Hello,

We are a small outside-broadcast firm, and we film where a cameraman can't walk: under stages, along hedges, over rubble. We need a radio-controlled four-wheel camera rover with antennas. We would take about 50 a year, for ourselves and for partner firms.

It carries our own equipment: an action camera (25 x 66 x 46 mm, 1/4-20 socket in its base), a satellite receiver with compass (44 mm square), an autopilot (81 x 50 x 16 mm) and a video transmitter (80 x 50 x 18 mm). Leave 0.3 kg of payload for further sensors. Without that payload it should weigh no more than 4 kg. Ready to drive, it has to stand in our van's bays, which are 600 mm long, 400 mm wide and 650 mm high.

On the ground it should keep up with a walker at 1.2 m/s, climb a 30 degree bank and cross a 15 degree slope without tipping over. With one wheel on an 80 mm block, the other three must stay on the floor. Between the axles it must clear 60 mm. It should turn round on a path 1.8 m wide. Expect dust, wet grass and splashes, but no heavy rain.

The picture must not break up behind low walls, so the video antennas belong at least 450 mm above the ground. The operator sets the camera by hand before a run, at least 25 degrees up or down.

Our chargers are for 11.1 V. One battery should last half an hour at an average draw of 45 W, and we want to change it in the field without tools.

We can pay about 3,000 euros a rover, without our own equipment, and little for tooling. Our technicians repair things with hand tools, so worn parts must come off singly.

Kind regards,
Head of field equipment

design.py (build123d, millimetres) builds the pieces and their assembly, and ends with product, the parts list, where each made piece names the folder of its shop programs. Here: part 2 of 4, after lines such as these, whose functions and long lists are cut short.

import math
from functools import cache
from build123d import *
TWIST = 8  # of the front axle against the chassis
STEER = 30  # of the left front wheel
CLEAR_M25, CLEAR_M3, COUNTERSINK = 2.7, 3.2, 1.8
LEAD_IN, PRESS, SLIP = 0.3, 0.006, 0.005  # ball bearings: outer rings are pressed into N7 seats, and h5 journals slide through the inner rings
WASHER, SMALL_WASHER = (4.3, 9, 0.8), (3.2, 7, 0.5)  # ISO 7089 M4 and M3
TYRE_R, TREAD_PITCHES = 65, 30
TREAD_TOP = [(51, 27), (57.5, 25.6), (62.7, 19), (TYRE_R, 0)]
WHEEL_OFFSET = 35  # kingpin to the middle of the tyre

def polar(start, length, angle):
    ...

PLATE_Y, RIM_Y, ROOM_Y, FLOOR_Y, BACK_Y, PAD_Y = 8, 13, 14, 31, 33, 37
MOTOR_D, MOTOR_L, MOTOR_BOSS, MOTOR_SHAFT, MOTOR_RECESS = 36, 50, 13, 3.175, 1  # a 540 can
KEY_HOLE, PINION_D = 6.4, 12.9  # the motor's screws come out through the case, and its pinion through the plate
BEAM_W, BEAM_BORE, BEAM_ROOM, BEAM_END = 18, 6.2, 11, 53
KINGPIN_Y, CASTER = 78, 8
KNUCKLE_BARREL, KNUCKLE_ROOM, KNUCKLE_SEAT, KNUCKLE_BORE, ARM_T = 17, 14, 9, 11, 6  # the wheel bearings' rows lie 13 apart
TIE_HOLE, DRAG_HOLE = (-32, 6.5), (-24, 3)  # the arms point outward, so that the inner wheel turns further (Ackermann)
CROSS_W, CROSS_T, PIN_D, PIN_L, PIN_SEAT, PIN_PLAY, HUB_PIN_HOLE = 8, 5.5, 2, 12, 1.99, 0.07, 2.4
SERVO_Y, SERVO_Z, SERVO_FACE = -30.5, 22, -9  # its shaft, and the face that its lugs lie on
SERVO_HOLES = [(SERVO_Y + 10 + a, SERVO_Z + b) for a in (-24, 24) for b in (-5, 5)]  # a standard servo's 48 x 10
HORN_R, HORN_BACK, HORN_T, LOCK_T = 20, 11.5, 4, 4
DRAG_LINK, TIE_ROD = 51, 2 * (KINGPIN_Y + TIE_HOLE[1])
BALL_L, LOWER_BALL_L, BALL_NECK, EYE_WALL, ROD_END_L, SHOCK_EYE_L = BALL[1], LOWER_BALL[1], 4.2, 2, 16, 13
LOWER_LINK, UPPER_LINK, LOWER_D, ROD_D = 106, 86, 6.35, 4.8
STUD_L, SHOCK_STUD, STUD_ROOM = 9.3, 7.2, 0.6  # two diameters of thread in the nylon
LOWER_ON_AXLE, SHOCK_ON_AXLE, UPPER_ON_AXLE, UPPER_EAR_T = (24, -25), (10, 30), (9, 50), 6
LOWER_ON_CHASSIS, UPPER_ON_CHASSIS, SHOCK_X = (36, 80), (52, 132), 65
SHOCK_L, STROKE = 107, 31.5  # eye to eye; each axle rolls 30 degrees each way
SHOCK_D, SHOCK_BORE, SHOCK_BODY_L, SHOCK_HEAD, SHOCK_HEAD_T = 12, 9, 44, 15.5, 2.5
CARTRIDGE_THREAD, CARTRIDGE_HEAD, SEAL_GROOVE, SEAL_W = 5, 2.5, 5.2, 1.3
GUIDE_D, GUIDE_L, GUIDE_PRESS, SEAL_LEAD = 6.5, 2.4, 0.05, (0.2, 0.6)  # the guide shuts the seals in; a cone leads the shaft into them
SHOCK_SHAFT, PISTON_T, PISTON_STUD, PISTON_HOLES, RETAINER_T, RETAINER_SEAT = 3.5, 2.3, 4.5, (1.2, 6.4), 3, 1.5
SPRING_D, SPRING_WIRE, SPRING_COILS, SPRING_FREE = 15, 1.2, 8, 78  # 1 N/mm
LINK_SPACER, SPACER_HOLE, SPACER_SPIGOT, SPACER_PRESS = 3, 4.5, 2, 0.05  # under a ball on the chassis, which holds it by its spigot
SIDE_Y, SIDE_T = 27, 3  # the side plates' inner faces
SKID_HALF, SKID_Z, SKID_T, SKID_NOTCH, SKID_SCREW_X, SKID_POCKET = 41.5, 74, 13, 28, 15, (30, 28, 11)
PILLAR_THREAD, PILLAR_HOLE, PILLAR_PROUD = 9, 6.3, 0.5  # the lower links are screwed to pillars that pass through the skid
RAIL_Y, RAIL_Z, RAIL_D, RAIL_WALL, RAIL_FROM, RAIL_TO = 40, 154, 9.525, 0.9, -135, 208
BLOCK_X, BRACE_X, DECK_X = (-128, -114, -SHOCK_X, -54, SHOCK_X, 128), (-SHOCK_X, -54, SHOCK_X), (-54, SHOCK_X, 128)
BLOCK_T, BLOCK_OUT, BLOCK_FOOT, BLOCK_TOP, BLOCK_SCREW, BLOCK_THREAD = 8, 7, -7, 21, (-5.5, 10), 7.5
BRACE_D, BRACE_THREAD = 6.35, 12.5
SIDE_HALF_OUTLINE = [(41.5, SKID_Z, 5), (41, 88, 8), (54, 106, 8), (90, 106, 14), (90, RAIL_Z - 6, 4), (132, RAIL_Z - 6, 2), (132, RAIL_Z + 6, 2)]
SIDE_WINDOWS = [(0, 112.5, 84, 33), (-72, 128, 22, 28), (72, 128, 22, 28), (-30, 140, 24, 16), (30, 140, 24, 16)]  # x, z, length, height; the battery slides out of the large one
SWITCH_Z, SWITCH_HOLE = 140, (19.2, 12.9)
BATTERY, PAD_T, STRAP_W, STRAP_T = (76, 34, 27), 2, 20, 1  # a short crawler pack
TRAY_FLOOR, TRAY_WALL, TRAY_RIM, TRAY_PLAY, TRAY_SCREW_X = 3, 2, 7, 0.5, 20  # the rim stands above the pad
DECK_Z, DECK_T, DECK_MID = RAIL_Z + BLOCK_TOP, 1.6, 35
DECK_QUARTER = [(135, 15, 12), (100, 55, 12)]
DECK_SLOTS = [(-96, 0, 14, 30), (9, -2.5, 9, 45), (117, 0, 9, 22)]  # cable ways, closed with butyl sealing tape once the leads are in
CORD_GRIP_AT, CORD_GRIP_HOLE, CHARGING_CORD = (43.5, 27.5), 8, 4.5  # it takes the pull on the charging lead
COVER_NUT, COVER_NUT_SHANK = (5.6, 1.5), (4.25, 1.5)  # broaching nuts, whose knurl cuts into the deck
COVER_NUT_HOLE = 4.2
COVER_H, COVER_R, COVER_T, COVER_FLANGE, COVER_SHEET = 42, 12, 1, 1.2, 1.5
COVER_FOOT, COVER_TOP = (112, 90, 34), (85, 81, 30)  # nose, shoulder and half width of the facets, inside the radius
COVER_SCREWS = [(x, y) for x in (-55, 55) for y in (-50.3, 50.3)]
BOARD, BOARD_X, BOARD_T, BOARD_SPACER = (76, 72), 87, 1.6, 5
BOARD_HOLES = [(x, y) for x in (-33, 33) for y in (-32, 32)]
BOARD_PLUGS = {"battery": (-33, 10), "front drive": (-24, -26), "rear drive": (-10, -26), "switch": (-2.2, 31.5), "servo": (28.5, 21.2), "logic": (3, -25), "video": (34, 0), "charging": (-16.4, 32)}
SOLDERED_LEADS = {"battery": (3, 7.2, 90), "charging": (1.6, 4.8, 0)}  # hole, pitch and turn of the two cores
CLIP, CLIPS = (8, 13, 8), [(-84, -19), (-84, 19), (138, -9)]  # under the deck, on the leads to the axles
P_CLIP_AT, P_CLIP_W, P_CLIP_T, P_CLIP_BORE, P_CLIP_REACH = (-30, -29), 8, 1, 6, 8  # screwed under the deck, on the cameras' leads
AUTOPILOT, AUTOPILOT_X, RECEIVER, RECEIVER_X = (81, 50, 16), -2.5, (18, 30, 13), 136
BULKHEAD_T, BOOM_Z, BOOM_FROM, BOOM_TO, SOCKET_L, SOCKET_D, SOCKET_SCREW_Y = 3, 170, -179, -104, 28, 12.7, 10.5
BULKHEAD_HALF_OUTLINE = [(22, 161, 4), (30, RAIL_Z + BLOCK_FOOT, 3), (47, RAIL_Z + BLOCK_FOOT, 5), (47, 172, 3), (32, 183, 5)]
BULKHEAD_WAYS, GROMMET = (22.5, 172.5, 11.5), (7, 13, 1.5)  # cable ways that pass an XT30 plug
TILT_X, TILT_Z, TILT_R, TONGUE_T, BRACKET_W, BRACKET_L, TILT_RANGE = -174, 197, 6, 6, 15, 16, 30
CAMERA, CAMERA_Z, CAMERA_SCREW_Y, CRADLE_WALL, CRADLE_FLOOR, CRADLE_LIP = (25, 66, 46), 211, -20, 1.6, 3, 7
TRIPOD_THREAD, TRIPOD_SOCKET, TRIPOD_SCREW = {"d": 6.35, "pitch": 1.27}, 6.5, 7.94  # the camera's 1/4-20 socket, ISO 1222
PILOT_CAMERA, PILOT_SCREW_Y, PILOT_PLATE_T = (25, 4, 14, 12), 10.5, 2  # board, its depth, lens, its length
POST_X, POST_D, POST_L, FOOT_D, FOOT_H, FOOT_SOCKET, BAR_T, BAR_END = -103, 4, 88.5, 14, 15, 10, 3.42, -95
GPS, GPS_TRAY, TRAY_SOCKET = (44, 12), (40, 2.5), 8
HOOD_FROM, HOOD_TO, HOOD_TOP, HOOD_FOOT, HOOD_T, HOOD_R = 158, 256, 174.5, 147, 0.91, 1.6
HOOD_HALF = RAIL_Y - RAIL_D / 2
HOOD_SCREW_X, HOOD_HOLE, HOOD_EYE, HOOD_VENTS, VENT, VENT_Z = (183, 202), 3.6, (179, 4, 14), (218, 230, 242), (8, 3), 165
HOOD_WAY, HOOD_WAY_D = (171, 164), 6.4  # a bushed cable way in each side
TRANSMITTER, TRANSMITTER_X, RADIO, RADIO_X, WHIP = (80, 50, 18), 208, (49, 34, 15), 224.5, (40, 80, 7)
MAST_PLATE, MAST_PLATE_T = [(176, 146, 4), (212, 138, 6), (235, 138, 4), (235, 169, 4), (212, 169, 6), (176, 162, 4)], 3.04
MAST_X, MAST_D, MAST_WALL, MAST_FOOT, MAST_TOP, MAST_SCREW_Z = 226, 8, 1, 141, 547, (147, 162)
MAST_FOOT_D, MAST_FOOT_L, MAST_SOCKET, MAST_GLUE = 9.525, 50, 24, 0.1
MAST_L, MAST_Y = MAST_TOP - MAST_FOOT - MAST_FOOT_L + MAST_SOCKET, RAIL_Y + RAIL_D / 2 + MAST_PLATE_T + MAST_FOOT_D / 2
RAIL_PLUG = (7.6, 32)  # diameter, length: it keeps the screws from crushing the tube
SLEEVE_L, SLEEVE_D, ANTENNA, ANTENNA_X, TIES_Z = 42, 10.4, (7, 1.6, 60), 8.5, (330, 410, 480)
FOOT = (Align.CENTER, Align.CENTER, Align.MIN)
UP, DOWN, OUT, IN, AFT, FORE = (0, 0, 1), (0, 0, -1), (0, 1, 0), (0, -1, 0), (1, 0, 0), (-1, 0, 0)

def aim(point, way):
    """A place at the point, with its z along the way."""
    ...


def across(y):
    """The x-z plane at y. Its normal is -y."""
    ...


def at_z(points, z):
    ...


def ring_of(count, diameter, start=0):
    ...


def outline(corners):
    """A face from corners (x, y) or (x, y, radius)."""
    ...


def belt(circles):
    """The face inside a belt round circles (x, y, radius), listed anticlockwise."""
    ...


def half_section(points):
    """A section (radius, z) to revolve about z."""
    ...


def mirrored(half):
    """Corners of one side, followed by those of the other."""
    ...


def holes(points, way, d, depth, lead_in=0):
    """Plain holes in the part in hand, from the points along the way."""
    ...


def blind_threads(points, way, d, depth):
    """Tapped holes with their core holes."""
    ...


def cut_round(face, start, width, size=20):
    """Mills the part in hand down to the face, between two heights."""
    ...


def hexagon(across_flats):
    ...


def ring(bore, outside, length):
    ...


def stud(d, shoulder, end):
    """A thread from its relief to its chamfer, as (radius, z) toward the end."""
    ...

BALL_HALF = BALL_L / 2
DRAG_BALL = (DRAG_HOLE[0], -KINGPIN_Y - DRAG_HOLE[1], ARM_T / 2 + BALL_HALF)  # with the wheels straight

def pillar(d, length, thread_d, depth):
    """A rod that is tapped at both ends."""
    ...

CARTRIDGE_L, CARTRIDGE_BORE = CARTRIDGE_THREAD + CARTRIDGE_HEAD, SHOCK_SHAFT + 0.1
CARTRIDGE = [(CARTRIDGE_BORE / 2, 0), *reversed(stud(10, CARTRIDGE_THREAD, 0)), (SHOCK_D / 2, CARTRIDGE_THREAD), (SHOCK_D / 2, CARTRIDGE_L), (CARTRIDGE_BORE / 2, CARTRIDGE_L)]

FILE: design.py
@cache
def make_seal_cartridge():
    with BuildPart() as cartridge:
        revolve(half_section(CARTRIDGE), Axis.Z)
        holes([(0, 0, 0)], UP, GUIDE_D, GUIDE_L)
        holes([(0, 0, GUIDE_L)], UP, SEAL_GROOVE, 2 * SEAL_W)
        cut_round(Face.make_rect(11, 2 * SHOCK_D), CARTRIDGE_THREAD, CARTRIDGE_HEAD)  # for a spanner
    return cartridge.part


GUIDE_R = (GUIDE_D + GUIDE_PRESS) / 2
GUIDE = [(CARTRIDGE_BORE / 2, 0), (GUIDE_R, 0), (GUIDE_R, GUIDE_L - LEAD_IN), (GUIDE_R - LEAD_IN, GUIDE_L), (CARTRIDGE_BORE / 2, GUIDE_L)]


@cache
def make_shaft_guide():
    with BuildPart() as guide:
        revolve(half_section(GUIDE), Axis.Z)
    return guide.part


SHAFT_PLAIN = CARTRIDGE_L + STROKE  # from the piston to the retainer
SHAFT_END = SHAFT_PLAIN + RETAINER_T + SHOCK_STUD
SHOCK_ROD = [(0, -PISTON_STUD), *reversed(stud(2.5, 0, -PISTON_STUD)), (SHOCK_SHAFT / 2, 0), (SHOCK_SHAFT / 2, SHAFT_PLAIN - SEAL_LEAD[1]), (SHOCK_SHAFT / 2 - SEAL_LEAD[0], SHAFT_PLAIN),
             *stud(3, SHAFT_PLAIN, SHAFT_END), (0, SHAFT_END)]


@cache
def make_shock_shaft():
    with BuildPart() as shaft:
        revolve(half_section(SHOCK_ROD), Axis.Z)
    return shaft.part


PISTON = [(1.3, 0), (SHOCK_BORE / 2 - 0.05, 0), (SHOCK_BORE / 2 - 0.05, PISTON_T), (1.3, PISTON_T)]


@cache
def make_piston():
    with BuildPart() as piston:
        revolve(half_section(PISTON), Axis.Z)
        holes(at_z(ring_of(2, PISTON_HOLES[1], 90), 0), UP, PISTON_HOLES[0], PISTON_T)
    return piston.part


SPRING_PILOT = SPRING_D / 2 - SPRING_WIRE - 0.2
RETAINER = [(1.5, 0), (SPRING_PILOT - 0.5, 0), (SPRING_PILOT, 0.5), (SPRING_PILOT, RETAINER_SEAT), (SHOCK_HEAD / 2, RETAINER_SEAT), (SHOCK_HEAD / 2, RETAINER_T), (1.5, RETAINER_T)]


@cache
def make_spring_retainer():
    with BuildPart() as retainer:
        revolve(half_section(RETAINER), Axis.Z)
    return retainer.part


def spring_length(shock_length):
    return shock_length - 2 * SHOCK_EYE_L - SHOCK_HEAD_T - RETAINER_T + RETAINER_SEAT


def tube(d, wall, length):
    with BuildPart() as part:
        Cylinder(d / 2, length, align=FOOT)
        holes([(0, 0, 0)], UP, d - 2 * wall, length)
    return part.part


@cache
def make_rear_spring():
    return tube(SPRING_D, SPRING_WIRE, spring_length(shock_length("rear", 1)))


@cache
def make_left_front_spring():
    return tube(SPRING_D, SPRING_WIRE, spring_length(shock_length("front", -1)))


@cache
def make_right_front_spring():
    return tube(SPRING_D, SPRING_WIRE, spring_length(shock_length("front", 1)))


SPIGOT_R = (SPACER_HOLE + SPACER_PRESS) / 2
PILOTED_SPACER = [(CLEAR_M3 / 2, -SPACER_SPIGOT), (SPIGOT_R - LEAD_IN, -SPACER_SPIGOT), (SPIGOT_R, LEAD_IN - SPACER_SPIGOT), (SPIGOT_R, 0), (3.8, 0), (3.8, 0.8), (2.5, LINK_SPACER), (CLEAR_M3 / 2, LINK_SPACER)]


@cache
def make_link_spacer():
    with BuildPart() as spacer:
        revolve(half_section(PILOTED_SPACER), Axis.Z)
    return spacer.part


# ================================================================ chassis
SIDE_HOLES = [(s * x, z) for x, z in (UPPER_ON_CHASSIS, (SKID_SCREW_X, LOWER_ON_CHASSIS[1])) for s in (-1, 1)] + [(x, RAIL_Z) for x in BLOCK_X]
LOWER_PIVOTS = [(s * LOWER_ON_CHASSIS[0], LOWER_ON_CHASSIS[1]) for s in (-1, 1)]


def side_plate(with_switch):
    """Drawn flat: its y is the height above the floor."""
    with BuildPart() as plate:
        with BuildSketch():
            add(outline(mirrored(SIDE_HALF_OUTLINE)))
            for x, z, length, height in SIDE_WINDOWS:
                with Locations((x, z)):
                    RectangleRounded(length, height, 6, mode=Mode.SUBTRACT)
            if with_switch:
                with Locations((0, SWITCH_Z)):
                    Rectangle(*SWITCH_HOLE, mode=Mode.SUBTRACT)
                    with GridLocations(SWITCH_HOLE[0] - 2.2, SWITCH_HOLE[1] - 2.2, 2, 2):
                        Circle(1.7, mode=Mode.SUBTRACT)
        extrude(amount=SIDE_T)
        holes(at_z(SIDE_HOLES, 0), UP, CLEAR_M3, SIDE_T)
        holes(at_z(LOWER_PIVOTS, 0), UP, SPACER_HOLE, SIDE_T)
    return plate.part


@cache
def make_left_side_plate():
    return side_plate(True)


@cache
def make_right_side_plate():
    return side_plate(False)


SKID_THREAD, TRAY_THREAD, PILLAR_HALF = 12, 7, SIDE_Y - LINK_SPACER - LOWER_BALL_L
SKID_WAIST = PILLAR_HALF - PILLAR_PROUD
SKID_SIDE_HOLES = [(s * SKID_SCREW_X, SIDE_Y, LOWER_ON_CHASSIS[1] - SKID_Z) for s in (-1, 1)]
SKID_PILLAR_HOLES = [(x, SKID_WAIST, z - SKID_Z) for x, z in LOWER_PIVOTS]


@cache
def make_skid():
    quarter = [(SKID_NOTCH, SIDE_Y), (SKID_NOTCH, SKID_WAIST, 3.3), (SKID_HALF, SKID_WAIST, 1)]
    with BuildPart() as skid:
        extrude(outline(mirrored(quarter + [(c[0], -c[1], *c[2:]) for c in reversed(quarter)])), SKID_T)
        with BuildSketch(Plane.XY.offset(SKID_T)):
            RectangleRounded(*SKID_POCKET[:2], 5)
        extrude(amount=-SKID_POCKET[2], mode=Mode.SUBTRACT)
        holes(SKID_PILLAR_HOLES, IN, PILLAR_HOLE, 2 * SKID_WAIST)
        blind_threads(SKID_SIDE_HOLES, IN, 3, SKID_THREAD)
        blind_threads([(x, -y, z) for x, y, z in SKID_SIDE_HOLES], OUT, 3, SKID_THREAD)
        blind_threads([(s * TRAY_SCREW_X, 0, SKID_T) for s in (-1, 1)], DOWN, 3, TRAY_THREAD)
    return skid.part


TRAY_ROOM = (BATTERY[0] + 2 * TRAY_PLAY, BATTERY[1] + 2 * TRAY_PLAY)
STRAP_WAY = STRAP_T + 0.2


@cache
def make_battery_tray():
    """Its rim stops the pack all round. The strap passes under its floor, through a gap in each side."""
    height = TRAY_FLOOR + PAD_T + TRAY_RIM
    with BuildPart() as tray:
        with BuildSketch():
            RectangleRounded(TRAY_ROOM[0] + 2 * TRAY_WALL, TRAY_ROOM[1] + 2 * TRAY_WALL, 2 + TRAY_WALL)
        extrude(amount=height)
        with BuildSketch(Plane.XY.offset(TRAY_FLOOR)):
            RectangleRounded(*TRAY_ROOM, 2)
        extrude(amount=height, mode=Mode.SUBTRACT)
        with BuildSketch(Plane.YZ):
            Rectangle(2 * BATTERY[1], height, align=(Align.CENTER, Align.MIN))
            with Locations((0, STRAP_WAY)):
                Rectangle(BATTERY[1], height, align=(Align.CENTER, Align.MIN), mode=Mode.SUBTRACT)
        extrude(amount=STRAP_W / 2 + TRAY_PLAY, both=True, mode=Mode.SUBTRACT)
        holes([(s * TRAY_SCREW_X, 0, TRAY_FLOOR) for s in (-1, 1)], DOWN, 3.4, TRAY_FLOOR, COUNTERSINK - 0.1)
    return tray.part


@cache
def make_battery_pad():
    with BuildPart() as pad:
        with BuildSketch():
            RectangleRounded(*BATTERY[:2], 2)
        extrude(amount=PAD_T)
        holes([(s * TRAY_SCREW_X, 0, 0) for s in (-1, 1)], UP, 8, PAD_T)  # the tray's screws come out through it
    return pad.part


BRACE, LINK_PILLAR = (BRACE_D, 2 * SIDE_Y, 3, BRACE_THREAD), (BRACE_D, 2 * PILLAR_HALF, 3, PILLAR_THREAD)


@cache
def make_brace():
    return pillar(*BRACE)


@cache
def make_link_pillar():
    return pillar(*LINK_PILLAR)


RAIL_HOLES = [x - RAIL_FROM for x in BLOCK_X + HOOD_SCREW_X]


@cache
def make_rail():
    with BuildPart() as rail:
        add(tube(RAIL_D, RAIL_WALL, RAIL_TO - RAIL_FROM))
        holes([(0, -RAIL_D, z) for z in RAIL_HOLES], OUT, CLEAR_M3, 2 * RAIL_D)
    return rail.part


BLOCK_IN, TUBE_HOLE = SIDE_Y + SIDE_T - RAIL_Y, 9.6


@cache
def make_rail_block():
    """The rail is the x axis, and y points outward."""
    face = outline([(BLOCK_IN, BLOCK_FOOT, 1), (BLOCK_OUT, BLOCK_FOOT, 6.5), (BLOCK_OUT, BLOCK_TOP, 1), (BLOCK_IN, BLOCK_TOP, 1)])
    with BuildPart() as block:
        extrude(Plane.YZ * face, BLOCK_T / 2, dir=AFT, both=True)
        holes([(-BLOCK_T / 2, 0, 0)], AFT, TUBE_HOLE, BLOCK_T)
        holes([(-BLOCK_T / 2, *BLOCK_SCREW)], AFT, 3, BLOCK_T)
        holes([(0, BLOCK_IN, 0)], OUT, CLEAR_M3, -BLOCK_IN)
        holes([(0, BLOCK_OUT, 0)], IN, SPACER_HOLE, BLOCK_OUT)
        blind_threads([(0, 0, BLOCK_TOP)], DOWN, 3, BLOCK_THREAD)
    return block.part


def deck_outline():
    return outline(mirrored(DECK_QUARTER[::-1] + [(x, -y, r) for x, y, r in DECK_QUARTER]))


DECK_SCREWS = [(x - DECK_MID, s * RAIL_Y) for x in DECK_X for s in (-1, 1)]
DECK_BOARD_HOLES = [(BOARD_X - DECK_MID + x, y) for x, y in BOARD_HOLES]
DECK_HOLES = DECK_SCREWS + DECK_BOARD_HOLES + [(P_CLIP_AT[0] - DECK_MID, P_CLIP_AT[1])]


@cache
def make_deck():
    with BuildPart() as deck:
        with BuildSketch():
            add(deck_outline())
            for x, y, length, width in DECK_SLOTS:
                with Locations((x, y)):
                    RectangleRounded(length, width, 3, mode=Mode.SUBTRACT)
        extrude(amount=DECK_T)
        holes(at_z(DECK_HOLES, 0), UP, CLEAR_M3, DECK_T)
        holes(at_z(COVER_SCREWS, 0), UP, COVER_NUT_HOLE, DECK_T)
        holes([(CORD_GRIP_AT[0] - DECK_MID, CORD_GRIP_AT[1], 0)], UP, CORD_GRIP_HOLE, DECK_T)
    return deck.part


def cover_form(radius):
    """The faceted dome above z = 0, with all its edges rounded to the radius."""
    height, slope = COVER_H - COVER_R, 30 / 26

    def facets(z):
        nose, shoulder, half = (a + (b - a) * z / height for a, b in zip(COVER_FOOT, COVER_TOP))
        quarter = [(shoulder, half), (nose, half - (nose - shoulder) * slope)]
        return [Vector(x, y, z) for x, y in mirrored(quarter + [(x, -y) for x, y in reversed(quarter)])]

    low, high = facets(-COVER_R - 0.5), facets(height)
    sides = [[low[k - 1], low[k], high[k], high[k - 1]] for k in range(8)]
    core = Solid(Shell([Face(Wire.make_polygon(corners)) for corners in sides + [low, high]]))
    return core.offset_3d([], radius, kind=Kind.ARC).split(Plane.XY, keep=Keep.TOP)


@cache
def make_cover():
    outside, inside = cover_form(COVER_R), cover_form(COVER_R - COVER_T)
    with BuildPart() as cover:
        add(outside)
        extrude(deck_outline(), COVER_FLANGE, dir=UP)
        add(inside, mode=Mode.SUBTRACT)
        holes(at_z(COVER_SCREWS, 0), UP, 3, COVER_FLANGE)
    return cover.part


@cache
def make_power_board():
    with BuildPart() as board:
        with BuildSketch():
            RectangleRounded(*BOARD, 3)
        extrude(amount=BOARD_T)
        holes(at_z(BOARD_HOLES, 0), UP, CLEAR_M3, BOARD_T)
        for name, (hole, pitch, turn) in SOLDERED_LEADS.items():
            holes(at_z([polar(BOARD_PLUGS[name], s * pitch / 2, turn) for s in (-1, 1)], 0), UP, hole, BOARD_T)
    return board.part


BOARD_SPACER_D = 6


@cache
def make_board_spacer():
    return tube(BOARD_SPACER_D, (BOARD_SPACER_D - CLEAR_M3) / 2, BOARD_SPACER)


# ================================================================ nose
BULKHEAD_SCREWS = [(s * (RAIL_Y + BLOCK_SCREW[0]), RAIL_Z + BLOCK_SCREW[1]) for s in (-1, 1)]
SOCKET_SCREWS = [(s * SOCKET_SCREW_Y, BOOM_Z) for s in (-1, 1)]
SOCKET_T = 5


@cache
def make_bulkhead():
    """Drawn flat: its x runs across the rover, its y is the height above the floor."""
    with BuildPart() as plate:
        extrude(outline(mirrored(BULKHEAD_HALF_OUTLINE)), BULKHEAD_T)
        holes(at_z([(-RAIL_Y, RAIL_Z), (RAIL_Y, RAIL_Z), (0, BOOM_Z)], 0), UP, TUBE_HOLE, BULKHEAD_T)
        holes([(s * BULKHEAD_WAYS[0], BULKHEAD_WAYS[1], 0) for s in (-1, 1)], UP, BULKHEAD_WAYS[2], BULKHEAD_T)
        holes(at_z(BULKHEAD_SCREWS + SOCKET_SCREWS, 0), UP, CLEAR_M3, BULKHEAD_T)
    return plate.part


@cache
def make_boom_socket():
    with BuildPart() as socket:
        extrude(belt([(-SOCKET_SCREW_Y, 0, 4), (0, -0.5, 6.5), (SOCKET_SCREW_Y, 0, 4), (0, 0.5, 6.5)]), SOCKET_T)
        Cylinder(SOCKET_D / 2, SOCKET_L, align=FOOT)
        chamfer(socket.edges().group_by(Axis.Z)[-1], 0.5)
        holes([(0, 0, 0)], UP, RAIL_D + 0.2, SOCKET_L, LEAD_IN)
        holes([(s * SOCKET_SCREW_Y, 0, 0) for s in (-1, 1)], UP, 3.4, SOCKET_T)
    return socket.part


BOOM_HOLE = TILT_X + 2 - BOOM_FROM


@cache
def make_boom():
    with BuildPart() as boom:
        add(tube(RAIL_D, RAIL_WALL, BOOM_TO - BOOM_FROM))
        holes([(0, -RAIL_D, BOOM_HOLE)], OUT, CLEAR_M3, 2 * RAIL_D)
    return boom.part


BRACKET_NOSE = -BRACKET_L / 2 - PILOT_PLATE_T
HEEL = (10, 6)  # the tongue's corners end the tilt on the fork's floor
FORK_DEPTH = HEEL[0] * math.sin(math.radians(TILT_RANGE)) + HEEL[1] * math.cos(math.radians(TILT_RANGE)) + 1


@cache
def make_camera_bracket():
    """Its origin lies on the boom's axis, under the tilt axis."""
    half, rise = BRACKET_L / 2, TILT_Z - BOOM_Z
    with BuildPart() as bracket:
        extrude(across(0) * belt([(1 - half, 1 - half, 1), (half - 1, 1 - half, 1), (half - 1, half, 1), (0, rise, TILT_R), (1 - half, half, 1)]), BRACKET_W / 2, dir=OUT, both=True)
        with BuildSketch(Plane.YZ.offset(BRACKET_NOSE)):
            RectangleRounded(PILOT_CAMERA[0] + 2, PILOT_CAMERA[0], 2)
        extrude(amount=PILOT_PLATE_T + 0.5)
        with Locations((0.5, 0, rise - FORK_DEPTH)):
            Box(BRACKET_L, TONGUE_T + 0.3, 25, align=FOOT, mode=Mode.SUBTRACT)
        holes([(half, 0, 0)], FORE, RAIL_D + 0.2, half + TILT_X - BOOM_FROM, 0.5)
        holes([(BOOM_FROM + BOOM_HOLE - TILT_X, -BRACKET_W, 0), (0, -BRACKET_W, rise)], OUT, 3.4, 2 * BRACKET_W)
        holes([(BRACKET_NOSE, s * PILOT_SCREW_Y, 0) for s in (-1, 1)], AFT, 2.9, PILOT_PLATE_T + 0.5)
    return bracket.part


CRADLE_SEAT = CAMERA_Z - TILT_Z


@cache
def make_camera_cradle():
    """Its origin lies on the tilt axis."""
    depth, width = CAMERA[0] + 0.4, CAMERA[1] + 0.4
    with BuildPart() as cradle:
        with BuildSketch(Plane.XY.offset(CRADLE_SEAT - CRADLE_FLOOR)):
            RectangleRounded(depth + 2 * CRADLE_WALL, width + 2 * CRADLE_WALL, 3)
        extrude(amount=CRADLE_FLOOR + CRADLE_LIP)
        with BuildSketch(Plane.XY.offset(CRADLE_SEAT)):
            RectangleRounded(depth, width, 1.4)
        extrude(amount=CRADLE_LIP, mode=Mode.SUBTRACT)
        extrude(across(0) * belt([(-HEEL[0], -HEEL[1], 1), (HEEL[0], -HEEL[1], 1), (HEEL[0], CRADLE_SEAT - 2, 1), (-HEEL[0], CRADLE_SEAT - 2, 1)]), TONGUE_T / 2, dir=OUT, both=True)
        holes([(0, -TONGUE_T, 0)], OUT, 3.4, 2 * TONGUE_T)
        holes([(0, CAMERA_SCREW_Y, CRADLE_SEAT)], DOWN, 6.8, CRADLE_FLOOR)
    return cradle.part


BAR_HOLES, BAR_W = [(BLOCK_X[0] - POST_X, 0), (BLOCK_X[1] - POST_X, 0), (0, 0)], 14


@cache
def make_post_bar():
    with BuildPart() as bar:
        extrude(outline([(x - POST_X, y * BAR_W / 2, 2) for x, y in ((BLOCK_X[0] - BLOCK_T / 2, -1), (BAR_END, -1), (BAR_END, 1), (BLOCK_X[0] - BLOCK_T / 2, 1))]), BAR_T)
        holes(at_z(BAR_HOLES, 0), UP, 3.4, BAR_T)
    return bar.part


FOOT_STUD = 8.5
POST_FOOT = [(0, -FOOT_STUD), *reversed(stud(3, 0, -FOOT_STUD)), (FOOT_D / 2, 0), (FOOT_D / 2, 6), (4.5, 9), (4.5, FOOT_H - 0.5), (4, FOOT_H),
             (POST_D / 2 + 0.05, FOOT_H), (POST_D / 2 + 0.05, FOOT_H - FOOT_SOCKET), (0, FOOT_H - FOOT_SOCKET)]


@cache
def make_post_foot():
    with BuildPart() as foot:
        revolve(half_section(POST_FOOT), Axis.Z)
    return foot.part


@cache
def make_post():
    with BuildPart() as post:
        Cylinder(POST_D / 2, POST_L, align=FOOT)
    return post.part


@cache
def make_post_tray():
    """z = 0 is the top of the post."""
    with BuildPart() as tray:
        with BuildSketch():
            RectangleRounded(GPS_TRAY[0], GPS_TRAY[0], 4)
        extrude(amount=GPS_TRAY[1])
        with Locations((0, 0, -TRAY_SOCKET)):
            Cone(4, 6.5, TRAY_SOCKET, align=FOOT)
        holes([(0, 0, -TRAY_SOCKET)], UP, POST_D + 0.2, TRAY_SOCKET, LEAD_IN)
    return tray.part


# ================================================================ tail
@cache
def make_hood():
    """x = 0 is its front edge, z = 0 its top."""
    drop, inner = HOOD_FOOT - HOOD_TOP, HOOD_HALF - HOOD_T
    section = outline(mirrored([(HOOD_HALF, 0, HOOD_R + HOOD_T), (HOOD_HALF, drop), (inner, drop), (inner, -HOOD_T, HOOD_R)]))
    with BuildPart() as hood:
        extrude(Plane.YZ * section, HOOD_TO - HOOD_FROM, dir=AFT)
        holes([(x - HOOD_FROM, -HOOD_HALF, RAIL_Z - HOOD_TOP) for x in HOOD_SCREW_X], OUT, HOOD_HOLE, 2 * HOOD_HALF)
        holes([(HOOD_WAY[0] - HOOD_FROM, -HOOD_HALF, HOOD_WAY[1] - HOOD_TOP)], OUT, HOOD_WAY_D, 2 * HOOD_HALF)
        holes([(HOOD_EYE[0] - HOOD_FROM, HOOD_EYE[1], 0)], DOWN, HOOD_EYE[2], HOOD_T)
        with BuildSketch(Plane.XZ):
            with Locations(*[(x - HOOD_FROM, VENT_Z - HOOD_TOP) for x in HOOD_VENTS]):
                SlotOverall(*VENT)
        extrude(amount=HOOD_HALF, both=True, mode=Mode.SUBTRACT)
    return hood.part


MAST_PLATE_HOLES = [(x, RAIL_Z) for x in HOOD_SCREW_X] + [(MAST_X, z) for z in MAST_SCREW_Z]


@cache
def make_mast_plate():
    """Drawn flat, in the rover's x and z."""
    with BuildPart() as plate:
        extrude(outline(MAST_PLATE), MAST_PLATE_T)
        holes(at_z(MAST_PLATE_HOLES, 0), UP, 3.4, MAST_PLATE_T)
    return plate.part


MAST_HOLES = [z - MAST_FOOT for z in MAST_SCREW_Z]


@cache
def make_mast_foot():
    """The mast is glued into its socket, so that no hole weakens the tube."""
    with BuildPart() as foot:
        Cylinder(MAST_FOOT_D / 2, MAST_FOOT_L, align=FOOT)
        holes([(0, 0, MAST_FOOT_L)], DOWN, MAST_D + MAST_GLUE, MAST_SOCKET)
        holes([(0, -MAST_FOOT_D, z) for z in MAST_HOLES], OUT, CLEAR_M3, 2 * MAST_FOOT_D)
    return foot.part


RAIL_PLUG_HOLES = [x - RAIL_TO + RAIL_PLUG[1] for x in HOOD_SCREW_X]


@cache
def make_rail_plug():
    d, length = RAIL_PLUG
    with BuildPart() as plug:
        Cylinder(d / 2, length, align=FOOT)
        holes([(0, -d, z) for z in RAIL_PLUG_HOLES], OUT, CLEAR_M3, 2 * d)
    return plug.part


SLEEVE_CAP = 1.5


@cache
def make_antenna_sleeve():
    """z = 0 is the top of the mast."""
    with BuildPart() as sleeve:
        extrude(Pos(0, 0, SLEEVE_CAP) * belt([(0, 0, SLEEVE_D / 2), (ANTENNA_X - 0.5, 0, 2.4)]), SLEEVE_L, dir=DOWN)
        holes([(0, 0, SLEEVE_CAP - SLEEVE_L)], UP, MAST_D + 0.2, SLEEVE_L - SLEEVE_CAP)
        with Locations((ANTENNA_X, 0, -SLEEVE_L)):
            Box(ANTENNA[0], ANTENNA[1] + 0.2, 2 * SLEEVE_L, align=FOOT, mode=Mode.SUBTRACT)
    return sleeve.part


# ================================================================ bought parts
@cache
def make_screw(size):
    standard, thread = size.split()
    d, length = (float(v) for v in thread[1:].split("x"))
    head, high, key = {"ISO4762": {2.5: (4.5, 2.5, 2), 3: (5.5, 3, 2.5)}, "ISO7380": {2.5: (4.7, 1.4, 1.5), 3: (5.7, 1.65, 2)}, "ISO10642": {3: (6.7, 0, 2)}, "ISO4026": {3: (3, 0, 1.5), 4: (4, 0, 2)}}[standard][d]
    top = {"ISO4762": [(d / 2, 0), (head / 2, 0), (head / 2, high)], "ISO7380": [(d / 2, 0), (head / 2, 0), (head / 2, 0.25), (0.42 * head, 0.55 * high), (0.22 * head, high)],
           "ISO10642": [(d / 2, (d - head) / 2), (head / 2, 0)], "ISO4026": [(d / 2, 0)]}[standard]
    with BuildPart() as screw:
        revolve(half_section([(0, -length), (d / 2, -length), *top, (0, high)]), Axis.Z)
        extrude(Pos(0, 0, high) * hexagon(key), 0.4 * d, dir=DOWN, mode=Mode.SUBTRACT)
    return screw.part


@cache
def make_camera_screw():
    r = TRIPOD_THREAD["d"] / 2
    with BuildPart() as screw:
        revolve(half_section([(0, -TRIPOD_SCREW), (r, -TRIPOD_SCREW), (r, 0), (5.5, 0), (5.5, 0.6), (4.6, 2), (2.6, 3.3), (0, 3.3)]), Axis.Z)
        extrude(Pos(0, 0, 3.3) * hexagon(3.97), 2.2, dir=DOWN, mode=Mode.SUBTRACT)
    return screw.part


@cache
def make_nut(size):
    d, flats, high, collar = {"ISO10511 M3": (3, 5.5, 2.4, 4), "ISO10511 M4": (4, 7, 3.2, 5), "ISO4032 M2.5": (2.5, 5, 2, 2)}[size]
    with BuildPart() as nut:
        extrude(hexagon(flats), high)
        Cylinder(0.47 * flats, collar, align=FOOT)
        holes([(0, 0, 0)], UP, d, collar)
    return nut.part


@cache
def make_washer(size):
    return ring(*size)


@cache
def make_cover_nut():
    """z = 0 is the deck's underside."""
    with BuildPart() as nut:
        Cylinder(COVER_NUT_SHANK[0] / 2, COVER_NUT_SHANK[1], align=FOOT)
        with Locations((0, 0, -COVER_NUT[1])):
            Cylinder(COVER_NUT[0] / 2, COVER_NUT[1], align=FOOT)
        holes([(0, 0, -COVER_NUT[1])], UP, 2.5, COVER_NUT[1] + COVER_NUT_SHANK[1])
    return nut.part


@cache
def make_mast():
    return tube(MAST_D, MAST_WALL, MAST_L)


@cache
def make_pin(length):
    with BuildPart() as pin:
        Cylinder(PIN_D / 2, length, align=FOOT)
        chamfer(pin.edges().filter_by(GeomType.CIRCLE), 0.2)
    return pin.part


@cache
def make_bearing_ring(bearing, outer):
    bore, outside, width = bearing
    race = bore + 0.32 * (outside - bore)
    inner, outer = (race / 2 + 0.2, outside / 2) if outer else (bore / 2, race / 2)
    with BuildPart() as ring:
        revolve(half_section([(inner, 0), (outer, 0), (outer, width), (inner, width)]), Axis.Z)
        chamfer(ring.edges().filter_by(GeomType.CIRCLE), 0.15)
    return ring.part


@cache
def make_o_ring(bore):
    with BuildPart() as seal:
        Torus(bore / 2 + 0.5, 0.5)
    return seal.part


@cache
def make_blanking_plug():
    r, wall = KEY_HOLE / 2, BACK_Y - FLOOR_Y
    with BuildPart() as plug:
        revolve(half_section([(0, -wall - 1.5), (r - 0.5, -wall - 1.5), (r + 0.5, -wall - 0.3), (r + 0.5, -wall), (r, -wall), (r, 0), (r + 1.2, 0), (r + 0.8, 1), (0, 1)]), Axis.Z)
    return plug.part


@cache
def make_grommet():
    """z = 0 is the bulkhead's front face."""
    bore, lip, thick = GROMMET[0] / 2, GROMMET[1] / 2, GROMMET[2]
    r, back = BULKHEAD_WAYS[2] / 2, BULKHEAD_T + thick
    with BuildPart() as grommet:
        revolve(half_section([(bore, -thick), (r - 0.5, -thick), (lip, -0.4), (lip, 0), (r, 0), (r, BULKHEAD_T), (lip, BULKHEAD_T), (lip, BULKHEAD_T + 0.4), (r - 0.5, back), (bore, back)]), Axis.Z)
    return grommet.part


@cache
def make_cable_clip():
    """It sticks on z = 0 and hangs down; the cables run along x."""
    length, width, height = CLIP
    with BuildPart() as clip:
        with BuildSketch(Plane.YZ):
            with Locations((0, -height / 2)):
                Rectangle(width, height)
                RectangleRounded(width - 2, height - 2, 1.5, mode=Mode.SUBTRACT)
        extrude(amount=length / 2, both=True)
    return clip.part


@cache
def make_p_clip():
    """Its screw is the z axis, and it lies under z = 0; the cables run along x."""
    r = P_CLIP_BORE / 2 + P_CLIP_T
    with BuildPart() as clip:
        with BuildSketch(Plane.YZ):
            with Locations((-P_CLIP_W / 2, 0)):
                Rectangle(P_CLIP_REACH + P_CLIP_W / 2, 2 * P_CLIP_T, align=(Align.MIN, Align.MAX))
            with Locations((P_CLIP_REACH, -r)):
                Circle(r)
                Circle(P_CLIP_BORE / 2, mode=Mode.SUBTRACT)
        extrude(amount=P_CLIP_W / 2, both=True)
        holes([(0, 0, 0)], DOWN, CLEAR_M3, 2 * P_CLIP_T)
    return clip.part


@cache
def make_cable_bush():
    """z = 0 is the hood's outside."""
    r = HOOD_WAY_D / 2
    with BuildPart() as bush:
        revolve(half_section([(2.2, -HOOD_T - 2), (r - 0.3, -HOOD_T - 2), (r + 0.3, -HOOD_T - 0.3), (r + 0.3, -HOOD_T), (r, -HOOD_T), (r, 0), (r + 0.8, 0), (r + 0.8, 1.2), (2.2, 1.2)]), Axis.Z)
    return bush.part


@cache
def make_cord_grip():
    """z = 0 is the deck's top."""
    r, bore = CORD_GRIP_HOLE / 2, CHARGING_CORD / 2
    with BuildPart() as grip:
        revolve(half_section([(bore, -DECK_T - 3), (r - 0.5, -DECK_T - 3), (r + 0.4, -DECK_T - 0.3), (r + 0.4, -DECK_T), (r, -DECK_T), (r, 0), (r + 1, 0), (r + 1, 3), (bore, 3)]), Axis.Z)
    return grip.part


@cache
def make_ball(d, length):
    with BuildPart() as ball:
        Sphere(d / 2)
        Cylinder(BALL_NECK / 2, length)
        holes([(0, 0, -length / 2)], UP, 3.05, length)
    return ball.part


@cache
def make_rod_end(thread, length, stud_length, ball):
    """The eye's axis is y, and the shank runs along z."""
    r = ball[0] / 2
    with BuildPart() as end:
        revolve(outline([(r - 0.5, -1.2), (r + 0.6, -1.8), (r + EYE_WALL, -1.8), (r + EYE_WALL, 1.8), (r + 0.6, 1.8), (r - 0.5, 1.2)]), Axis.Y)
        revolve(half_section([(0, r + 0.9), (1.7, r + 0.9), (3.1, r + 3.5), (3.1, length), (0, length)]), Axis.Z)
        Sphere(r + 0.03, mode=Mode.SUBTRACT)
        holes([(0, 0, length)], DOWN, thread, stud_length + STUD_ROOM)
    return end.part


MOTOR_NOSE, MOTOR_FLAT = 16, 1.3


@cache
def make_motor():
    """z = 0 is the face that is screwed on; the shaft points to +z."""
    r = MOTOR_D / 2
    with BuildPart() as motor:
        revolve(half_section([(0, -MOTOR_L), (5, -MOTOR_L), (5, 2 - MOTOR_L), (r - 1.5, 2 - MOTOR_L), (r - 0.3, 3.2 - MOTOR_L), (r - 0.3, 10 - MOTOR_L), (r, 10 - MOTOR_L), (r, -0.8), (r - 0.8, 0),
                              (MOTOR_BOSS / 2, 0), (MOTOR_BOSS / 2, 3.5), (0, 3.5)]), Axis.Z)
        with Locations(*[(0, y, -MOTOR_L) for y in (-11, 11)]):
            Box(6, 7, 2, align=FOOT)  # brush holders with their tags
        with Locations(*[(x, 0, -36) for x in (-r, r)]):
            Box(3, 12, 4, mode=Mode.SUBTRACT)  # cooling slots
        holes([(0, 0, 3.5)], DOWN, MOTOR_SHAFT + 0.05, 44)
        holes([(0, y, 0) for y in (-12.5, 12.5)], DOWN, 3, 4)
    return motor.part


@cache
def make_motor_rotor():
    with BuildPart() as rotor:
        with Locations((0, 0, -40.4)):
            Cylinder(MOTOR_SHAFT / 2, 40.4 + MOTOR_NOSE, align=FOOT)
        with Locations((MOTOR_FLAT + 1, 0, 6)):
            Box(2, 4, MOTOR_NOSE, align=FOOT, mode=Mode.SUBTRACT)
    return rotor.part


def case(length, width, height, radius, edge=0):
    """The case of a bought unit, standing on z = 0."""
    with BuildPart() as unit:
        with BuildSketch():
            RectangleRounded(length, width, radius)
        extrude(amount=height)
        if edge:
            fillet(unit.edges().group_by(Axis.Z)[-1], edge)
    return unit.part


SERVO_LUG, SPLINE_D, SPLINE_TOP = 2.5, 5.9, 14.5


@cache
def make_servo():
    """The shaft is the z axis; the lugs lie on z = 0."""
    with BuildPart() as servo:
        add(Pos(10, 0, -17) * case(40, 20, 26, 1.5, 1))
        add(Pos(10, 0, 0) * case(54, 18, SERVO_LUG, 1.5))
        Cylinder(6, 11, align=FOOT)
        holes([(y - SERVO_Y, z - SERVO_Z, 0) for y, z in SERVO_HOLES], UP, 3.4, SERVO_LUG)
        holes([(0, 0, 11)], DOWN, SPLINE_D + 0.06, 8)
    return servo.part


@cache
def make_servo_shaft():
    with BuildPart() as shaft:
        with Locations((0, 0, 3.05)):
            Cylinder(SPLINE_D / 2, SPLINE_TOP - 3.05, align=FOOT)
        holes([(0, 0, SPLINE_TOP)], DOWN, 3, 6)
    return shaft.part

@cache
def make_servo_horn():
    with BuildPart() as horn:
        extrude(belt([(0, 0, 4.8), (HORN_R, 0, 3.5)]), HORN_T)
        holes([(0, 0, 0)], UP, SPLINE_D, SPLINE_TOP - HORN_BACK)  # the 25-tooth spline
        holes([(0, 0, 0)], UP, CLEAR_M3, HORN_T)
        holes([(HORN_R, 0, 0)], UP, 3, HORN_T)
    return horn.part


CONTROLLER = (20, 26, 10)


@cache
def make_speed_controller():
    with BuildPart() as unit:
        add(case(*CONTROLLER, 1.5))
        with Locations((0, 0, CONTROLLER[2])), GridLocations(3, 0, 5, 1):
            Box(1.4, 20, 4, mode=Mode.SUBTRACT)
    return unit.part


@cache
def make_battery():
    return case(*BATTERY, 3, 2.5)


STRAP_H = BATTERY[2] + PAD_T + TRAY_FLOOR - STRAP_WAY


@cache
def make_battery_strap():
    with BuildPart() as strap:
        with BuildSketch(Plane.YZ):
            RectangleRounded(BATTERY[1] + 2 * STRAP_T, STRAP_H + 2 * STRAP_T, STRAP_T + 0.1)
            RectangleRounded(BATTERY[1], STRAP_H, 0.1, mode=Mode.SUBTRACT)
        extrude(amount=STRAP_W / 2, both=True)
    return strap.part


SWITCH_BODY, SWITCH_TAG, SWITCH_TAG_X, RECEPTACLE = 11, (0.8, 4.8, 6.1), 3.5, (3.6, 7.4, 16)


@cache
def make_tag_receptacle():
    """z = 0 lies on the switch's back; its sleeve covers the tag, and its rolled jaws stand closer than the tag is thick."""
    with BuildPart() as receptacle:
        add(case(*RECEPTACLE, 1.2))
        Box(SWITCH_TAG[0] - 0.04, *SWITCH_TAG[1:], align=FOOT, mode=Mode.SUBTRACT)
        holes([(0, 0, SWITCH_TAG[2])], UP, 2, RECEPTACLE[2])
    return receptacle.part


@cache
def make_main_switch():
    with BuildPart() as switch:
        Box(21, 15, 2, align=FOOT)
        with Locations((0, 0, -SWITCH_BODY)):
            Box(19, 12.7, SWITCH_BODY, align=FOOT)
        with Locations(*[(s * SWITCH_TAG_X, 0, -SWITCH_BODY - SWITCH_TAG[2]) for s in (-1, 1)]):
            Box(*SWITCH_TAG, align=FOOT)
        extrude(across(0) * outline([(-8, 2), (8, 2), (8, 5), (-8, 3)]), 5, dir=OUT, both=True)
    return switch.part


@cache
def make_autopilot():
    with BuildPart() as unit:
        add(case(*AUTOPILOT, 6, 2))
        with Locations((0, 0, AUTOPILOT[2])), GridLocations(16, 26, 4, 2):
            Box(11, 4.5, 6, mode=Mode.SUBTRACT)  # sockets
    return unit.part


@cache
def make_receiver():
    return case(*RECEIVER, 2, 1)


@cache
def make_action_camera():
    depth, width, height = CAMERA
    with BuildPart() as camera:
        add(case(*CAMERA, 2, 1.2))
        with Locations(aim((-depth / 2, -15, height - 15), FORE)):
            Cylinder(11, 6, align=FOOT)
        holes([(-depth / 2 - 6, -15, height - 15)], AFT, 17, 1.5)
        holes([(0, 20, height)], DOWN, 15, 0.6)
        with Locations((0, 20, height - 0.6)):
            Cylinder(6.5, 1.6, align=FOOT)  # shutter button in its ring
        holes([(0, 20, height + 1)], DOWN, 5, 0.3)
        holes([(-6, 28.5, height)], DOWN, 2.5, 0.6)  # status lamp
        with BuildSketch(Plane.XY.offset(height)):
            with Locations((-7.5, 6)):
                SlotOverall(15, 2, rotation=-67)  # microphone slot
        extrude(amount=-0.8, mode=Mode.SUBTRACT)
        with Locations((-5, -width / 2 - 3, 16)):
            Box(16, 6, 7)  # angled video plug
        holes([(0, CAMERA_SCREW_Y, 0)], UP, TRIPOD_THREAD["d"], TRIPOD_SOCKET)
    return camera.part


@cache
def make_driving_camera():
    side, depth, lens, length = PILOT_CAMERA
    with BuildPart() as camera:
        add(case(side + 2, side, depth, 2))
        Cylinder(lens / 2 - 1, depth + 3, align=FOOT)
        with Locations((0, 0, depth + 3)):
            Cylinder(lens / 2, length - 3, align=FOOT)
        holes([(0, 0, depth + length)], DOWN, lens - 4, 1)
        holes([(s * PILOT_SCREW_Y, 0, 0) for s in (-1, 1)], UP, 2.5, depth)
    return camera.part


@cache
def make_satellite_receiver():
    side, height, seam = *GPS, 2.5
    with BuildPart() as unit:
        add(case(side, side, height, 7, 6))
        with BuildSketch(Plane.XY.offset(seam)):  # between base and dome
            Rectangle(2 * side, 2 * side)
            RectangleRounded(side - 1, side - 1, 6.5, mode=Mode.SUBTRACT)
        extrude(amount=0.6, mode=Mode.SUBTRACT)
    return unit.part


@cache
def make_video_transmitter():
    with BuildPart() as unit:
        add(case(*TRANSMITTER, 3))
        with Locations((HOOD_EYE[0] - TRANSMITTER_X, HOOD_EYE[1], TRANSMITTER[2])):
            Cylinder(HOOD_EYE[2] / 2 - 1, 1, align=FOOT)  # pairing button
        with GridLocations(5, 0, 13, 1):
            Box(2.5, TRANSMITTER[1] - 10, 6, mode=Mode.SUBTRACT)
    return unit.part


@cache
def make_radio():
    with BuildPart() as unit:
        add(case(*RADIO, 2))
        chamfer(unit.edges().group_by(Axis.Z)[-1], 1.2)
        with BuildSketch(Plane.XY.offset(RADIO[2])):
            RectangleRounded(36, 25, 1)  # sunk panel
        extrude(amount=-0.4, mode=Mode.SUBTRACT)
        holes([(-RADIO[0] / 2, -6, RADIO[2] / 2)], AFT, 3, 1)  # lamp
        with Locations(aim((RADIO[0] / 2, 0, RADIO[2] / 2), AFT)):
            Cylinder(3.175, 6, align=FOOT)  # SMA socket, 1/4-36
    return unit.part


@cache
def make_whip_antenna():
    """Its SMA plug is the z axis, and the whip hangs along x."""
    reach, length, d = WHIP
    with BuildPart() as whip:
        Cylinder(4.4, 8, align=FOOT)
        Cylinder(d / 2, reach - 1, align=FOOT)
        with Locations(aim((-d / 2 - 0.5, 0, reach - 1), AFT)):
            Cone(d / 2 + 0.6, d / 2 - 0.3, length, align=FOOT)
        holes([(0, 0, 0)], UP, 6.35, 5)
    return whip.part


@cache
def make_mast_antenna():
    with BuildPart() as strip:
        Box(*ANTENNA, align=FOOT)
    return strip.part


COAX_D, COAX_X = 1.4, MAST_D / 2 + 0.9


@cache
def make_cable_tie():
    with BuildPart() as tie:
        extrude(belt([(0, 0, MAST_D / 2 + 0.7), (COAX_X, 0, 1.6)]) - belt([(0, 0, MAST_D / 2), (COAX_X, 0, 0.9)]), 2.5, dir=UP)
        with Locations((1, MAST_D / 2 + 1.7, -0.5)):
            Box(3.5, 3, 3.5, align=FOOT)
    return tie.part


XT60 = [(-7.8, -4), (5, -4), (7.8, -1.5), (7.8, 1.5), (5, 4), (-7.8, 4)]
XT60_PITCH, XT60_PAIR, BALANCE_PLUG = 7.2, 30, (17.4, 4.1, 7.5)


@cache
def make_charging_plug():
    with BuildPart() as plug:
        extrude(outline(XT60), 21, dir=DOWN)
        holes([(s * XT60_PITCH / 2, 0, -21) for s in (-1, 1)], UP, 3.5, 8)
    return plug.part


@cache
def make_battery_connector():
    """An XT60 plug in its socket, with their caps."""
    with BuildPart() as pair:
        extrude(outline(XT60), XT60_PAIR, dir=UP)
        with Locations(*[(0, y, XT60_PAIR / 2) for y in (-4, 4)]):
            Box(20, 0.8, 0.6, mode=Mode.SUBTRACT)  # where they part
    return pair.part


@cache
def make_balance_plug():
    with BuildPart() as plug:
        Box(*BALANCE_PLUG, align=FOOT)
        holes([(2.5 * (k - 2.5), 0, BALANCE_PLUG[2]) for k in range(6)], DOWN, 1, 4)
    return plug.part


def solve(errors, start):
    """Newton's method: the values that make all the errors nought."""
    values = list(start)
    for _ in range(12):
        now = errors(values)
        slopes = [[(e - n) / 1e-5 for e, n in zip(errors([v + 1e-5 * (i == k) for i, v in enumerate(values)]), now)] for k in range(len(values))]
        rows = [[*row, n] for row, n in zip(zip(*slopes), now)]
        for k in range(len(rows)):
            rows[k:] = sorted(rows[k:], key=lambda row: -abs(row[k]))
            rows = [row if i == k else [a - b * row[k] / rows[k][k] for a, b in zip(row, rows[k])] for i, row in enumerate(rows)]
        values = [v - row[-1] / row[k] for k, (v, row) in enumerate(zip(values, rows))]
    return values


def spot(place, *point):
    """A point of a frame, in the rover's."""
    return (place * Pos(*point)).position


def heading(place, way):
    """A direction of a frame, in the rover's."""
    return spot(place, *way) - place.position


END = {"front": Rot(0, 0, 0), "rear": Rot(0, 0, 180)}  # the rear half of the running gear is the front half, turned round
SHOCK_BALL_Y = RAIL_Y + BLOCK_OUT + LINK_SPACER + BALL_HALF


def ball_points(kind, side):
    """The two balls of a link or shock: on the chassis, and in the axle's frame."""
    (x, z), y, (u, w), v = {"lower": (LOWER_ON_CHASSIS, PILLAR_HALF + LOWER_BALL_L / 2, LOWER_ON_AXLE, BEAM_END - LOWER_BALL_L / 2),
                            "upper": (UPPER_ON_CHASSIS, SIDE_Y - SMALL_WASHER[2] - BALL_HALF, UPPER_ON_AXLE, UPPER_EAR_T / 2 + BALL_HALF),
                            "shock": ((SHOCK_X, RAIL_Z), SHOCK_BALL_Y, SHOCK_ON_AXLE, BEAM_END - BALL_HALF)}[kind]
    return (-x, side * y, z), (u, side * v, w)


def knuckle_place(side, angle):
    """In the axle's frame; y points to the wheel."""
    return Pos(0, side * KINGPIN_Y, 0) * Rot(0, 0, angle) * Rot(90 - 90 * side, 0, 0)


def tie_ball(side, angle):
    return spot(knuckle_place(side, angle), *TIE_HOLE, -side * (ARM_T / 2 + BALL_HALF))


def drag_ball(angle):
    return spot(knuckle_place(-1, angle), *DRAG_HOLE, -DRAG_BALL[2])


SERVO_PLACE = Plane((SERVO_FACE, SERVO_Y, SERVO_Z), x_dir=OUT, z_dir=FORE).location


def horn_place(angle):
    return SERVO_PLACE * Pos(0, 0, HORN_BACK) * Rot(0, 0, 90 + angle)


def steering(left):
    """The angles of the right knuckle and of the horn that go with the left knuckle's."""
    return solve(lambda v: [(tie_ball(1, v[0]) - tie_ball(-1, left)).length - TIE_ROD,
                            (spot(horn_place(v[1]), HORN_R, 0, HORN_T + BALL_HALF) - drag_ball(left)).length - DRAG_LINK], [left, left])


def tyre_low(wheel):
    """How high above the floor a wheel's tread is; wheel: its place, with z along its axis."""
    tilt = abs(heading(wheel, UP).Z)
    (r, half), top = TREAD_TOP[-2], TYRE_R
    crown = (half ** 2 + (top - r) ** 2) / (2 * (top - r))
    return wheel.position.Z - (top - crown) * math.sqrt(1 - tilt ** 2) - crown


def hung(roll, steer):
    """Where the four links hold an axle that is rolled so far, with its left wheel on the floor."""
    def place(v):
        return Pos(*v[:3]) * Rot(0, 0, v[3]) * Rot(roll, 0, 0) * Rot(0, v[4], 0)

    def errors(v):
        links = [(spot(place(v), *ball_points(kind, side)[1]) - Vector(ball_points(kind, side)[0])).length - length for kind, length in (("lower", LOWER_LINK), ("upper", UPPER_LINK)) for side in (-1, 1)]
        return links + [tyre_low(place(v) * knuckle_place(-1, steer) * aim((0, WHEEL_OFFSET, 0), OUT))]

    return place(solve(errors, [-153, 0, TYRE_R, 0, CASTER]))


AXLE = {"front": hung(TWIST, STEER), "rear": END["rear"] * hung(0, 0)}


def shock_length(end, side):
    top, bottom = ball_points("shock", side)
    return (spot(END[end], *top) - spot(AXLE[end], *bottom)).length


# ================================================================ assembly
HERE = Location()
places, bodies = {}, {"chassis": []}
joins, joints, loops, couples, stops, springs, drives, wheels = [], [], [], [], [], [], [], []


def put(piece, place, body="chassis"):
    """Adds a copy, and gives its name."""
    places.setdefault(piece, []).append(place)
    name = f"{piece}-{len(places[piece])}"
    bodies.setdefault(body, []).append(name)
    return name


def step(copies, frame=None, way=UP, travel=40, **more):
    """A step of the order: the copies come from that side of the frame."""
    copies = [copies] if isinstance(copies, str) else copies
    return {"put": copies} | ({"from": heading(frame, way), "travel": travel} if frame is not None else {}) | more


def group(name, steps, frame, way, travel):
    """Steps at the side, and the step that brings their work in."""
    return [{"group": name, "steps": steps}, step("@" + name, frame, way, travel)]


def fasten(piece, frame, points, way, body="chassis"):
    """Screws, washers or nuts that bear on the points and stand out along the way. Threads in metal without a lock nut get thread lock."""
    length = float(piece.rpartition("x")[2]) if "screw" in piece else 6
    return step([put(piece, frame * aim(p, way), body) for p in points], frame, way, length + 2)


def joint(name, kind, on, moves, at, axis, **more):
    joints.append({"name": name, "type": kind, "on": on, "moves": moves, "at": at, "axis": axis} | more)


def bearing(size, place, seat, seat_body, shaft_body):
    """Both rings of a ball bearing. The outer one is pressed into its seat; the shaft slides through the inner one."""
    rings = [put(f"Bearing {size} outer ring", place, seat_body), put(f"Bearing {size} inner ring", place, shaft_body)]
    joins.append([rings[0], seat, "press"])
    return rings


def washed(screw, frame, points, way):
    """Screws on the chassis, each with a washer under its head."""
    return [fasten("Washer M3", frame, points, way), fasten(screw, frame, [Vector(p) + Vector(way) * SMALL_WASHER[2] for p in points], way)]


def rod_end(kind, centre, bolt, toward, eye, ball_body, link_body):
    """A rod end with its ball; bolt: the axis of the ball's screw; eye: the axis of the housing's eye."""
    along = (toward - centre).normalized()
    return [put(kind, Plane(centre, x_dir=eye.cross(along), z_dir=along).location, link_body), put(kind + " ball", aim(centre, bolt), ball_body)]


def link(name, piece, ends, carried=None):
    """A rod between two balls. ends: (body, centre, bolt) twice. The second ball closes a loop, or carries its body if that is named."""
    (first, a, bolt_a), (second, b, bolt_b) = ends
    body = first if first == second and "front" not in name else name
    mean = bolt_a + bolt_b if bolt_a.dot(bolt_b) > 0.5 else None
    line = aim(a, b - a)
    steps = [step(put(piece, line * Pos(0, 0, ROD_END_L * (piece == "Tie rod")), body))]
    if piece == "Tie rod":
        tip = ROD_END_L - STUD_L
        steps += [fasten("Set screw M4x20", line, [(0, 0, z)], way, body) for z, way in ((tip, DOWN), (TIE_ROD - tip, UP))]
    kind = "Lower rod end" if piece == "Lower link" else "Rod end"
    eyes = [rod_end(kind, a, bolt_a, b, mean or bolt_a, first, body), rod_end(kind, b, bolt_b, a, mean or bolt_b, second, body)]
    if body == name:
        joint(name, "ball", first, name, a, bolt_a)
        if carried:
            joint(carried, "ball", name, second, b, bolt_b)
        else:
            loops.append({"type": "ball", "between": [name, second], "at": b, "axis": bolt_b})
    return [*steps, step(eyes[0], HERE, a - b, 10), step(eyes[1], HERE, b - a, 10)]


def meshing(turn, teeth, mate_teeth, toward):
    """The turn of a gear that meshes with one turned so far, and lies from it at that angle."""
    return toward + 180 + (180 - teeth * (turn - toward)) / mate_teeth
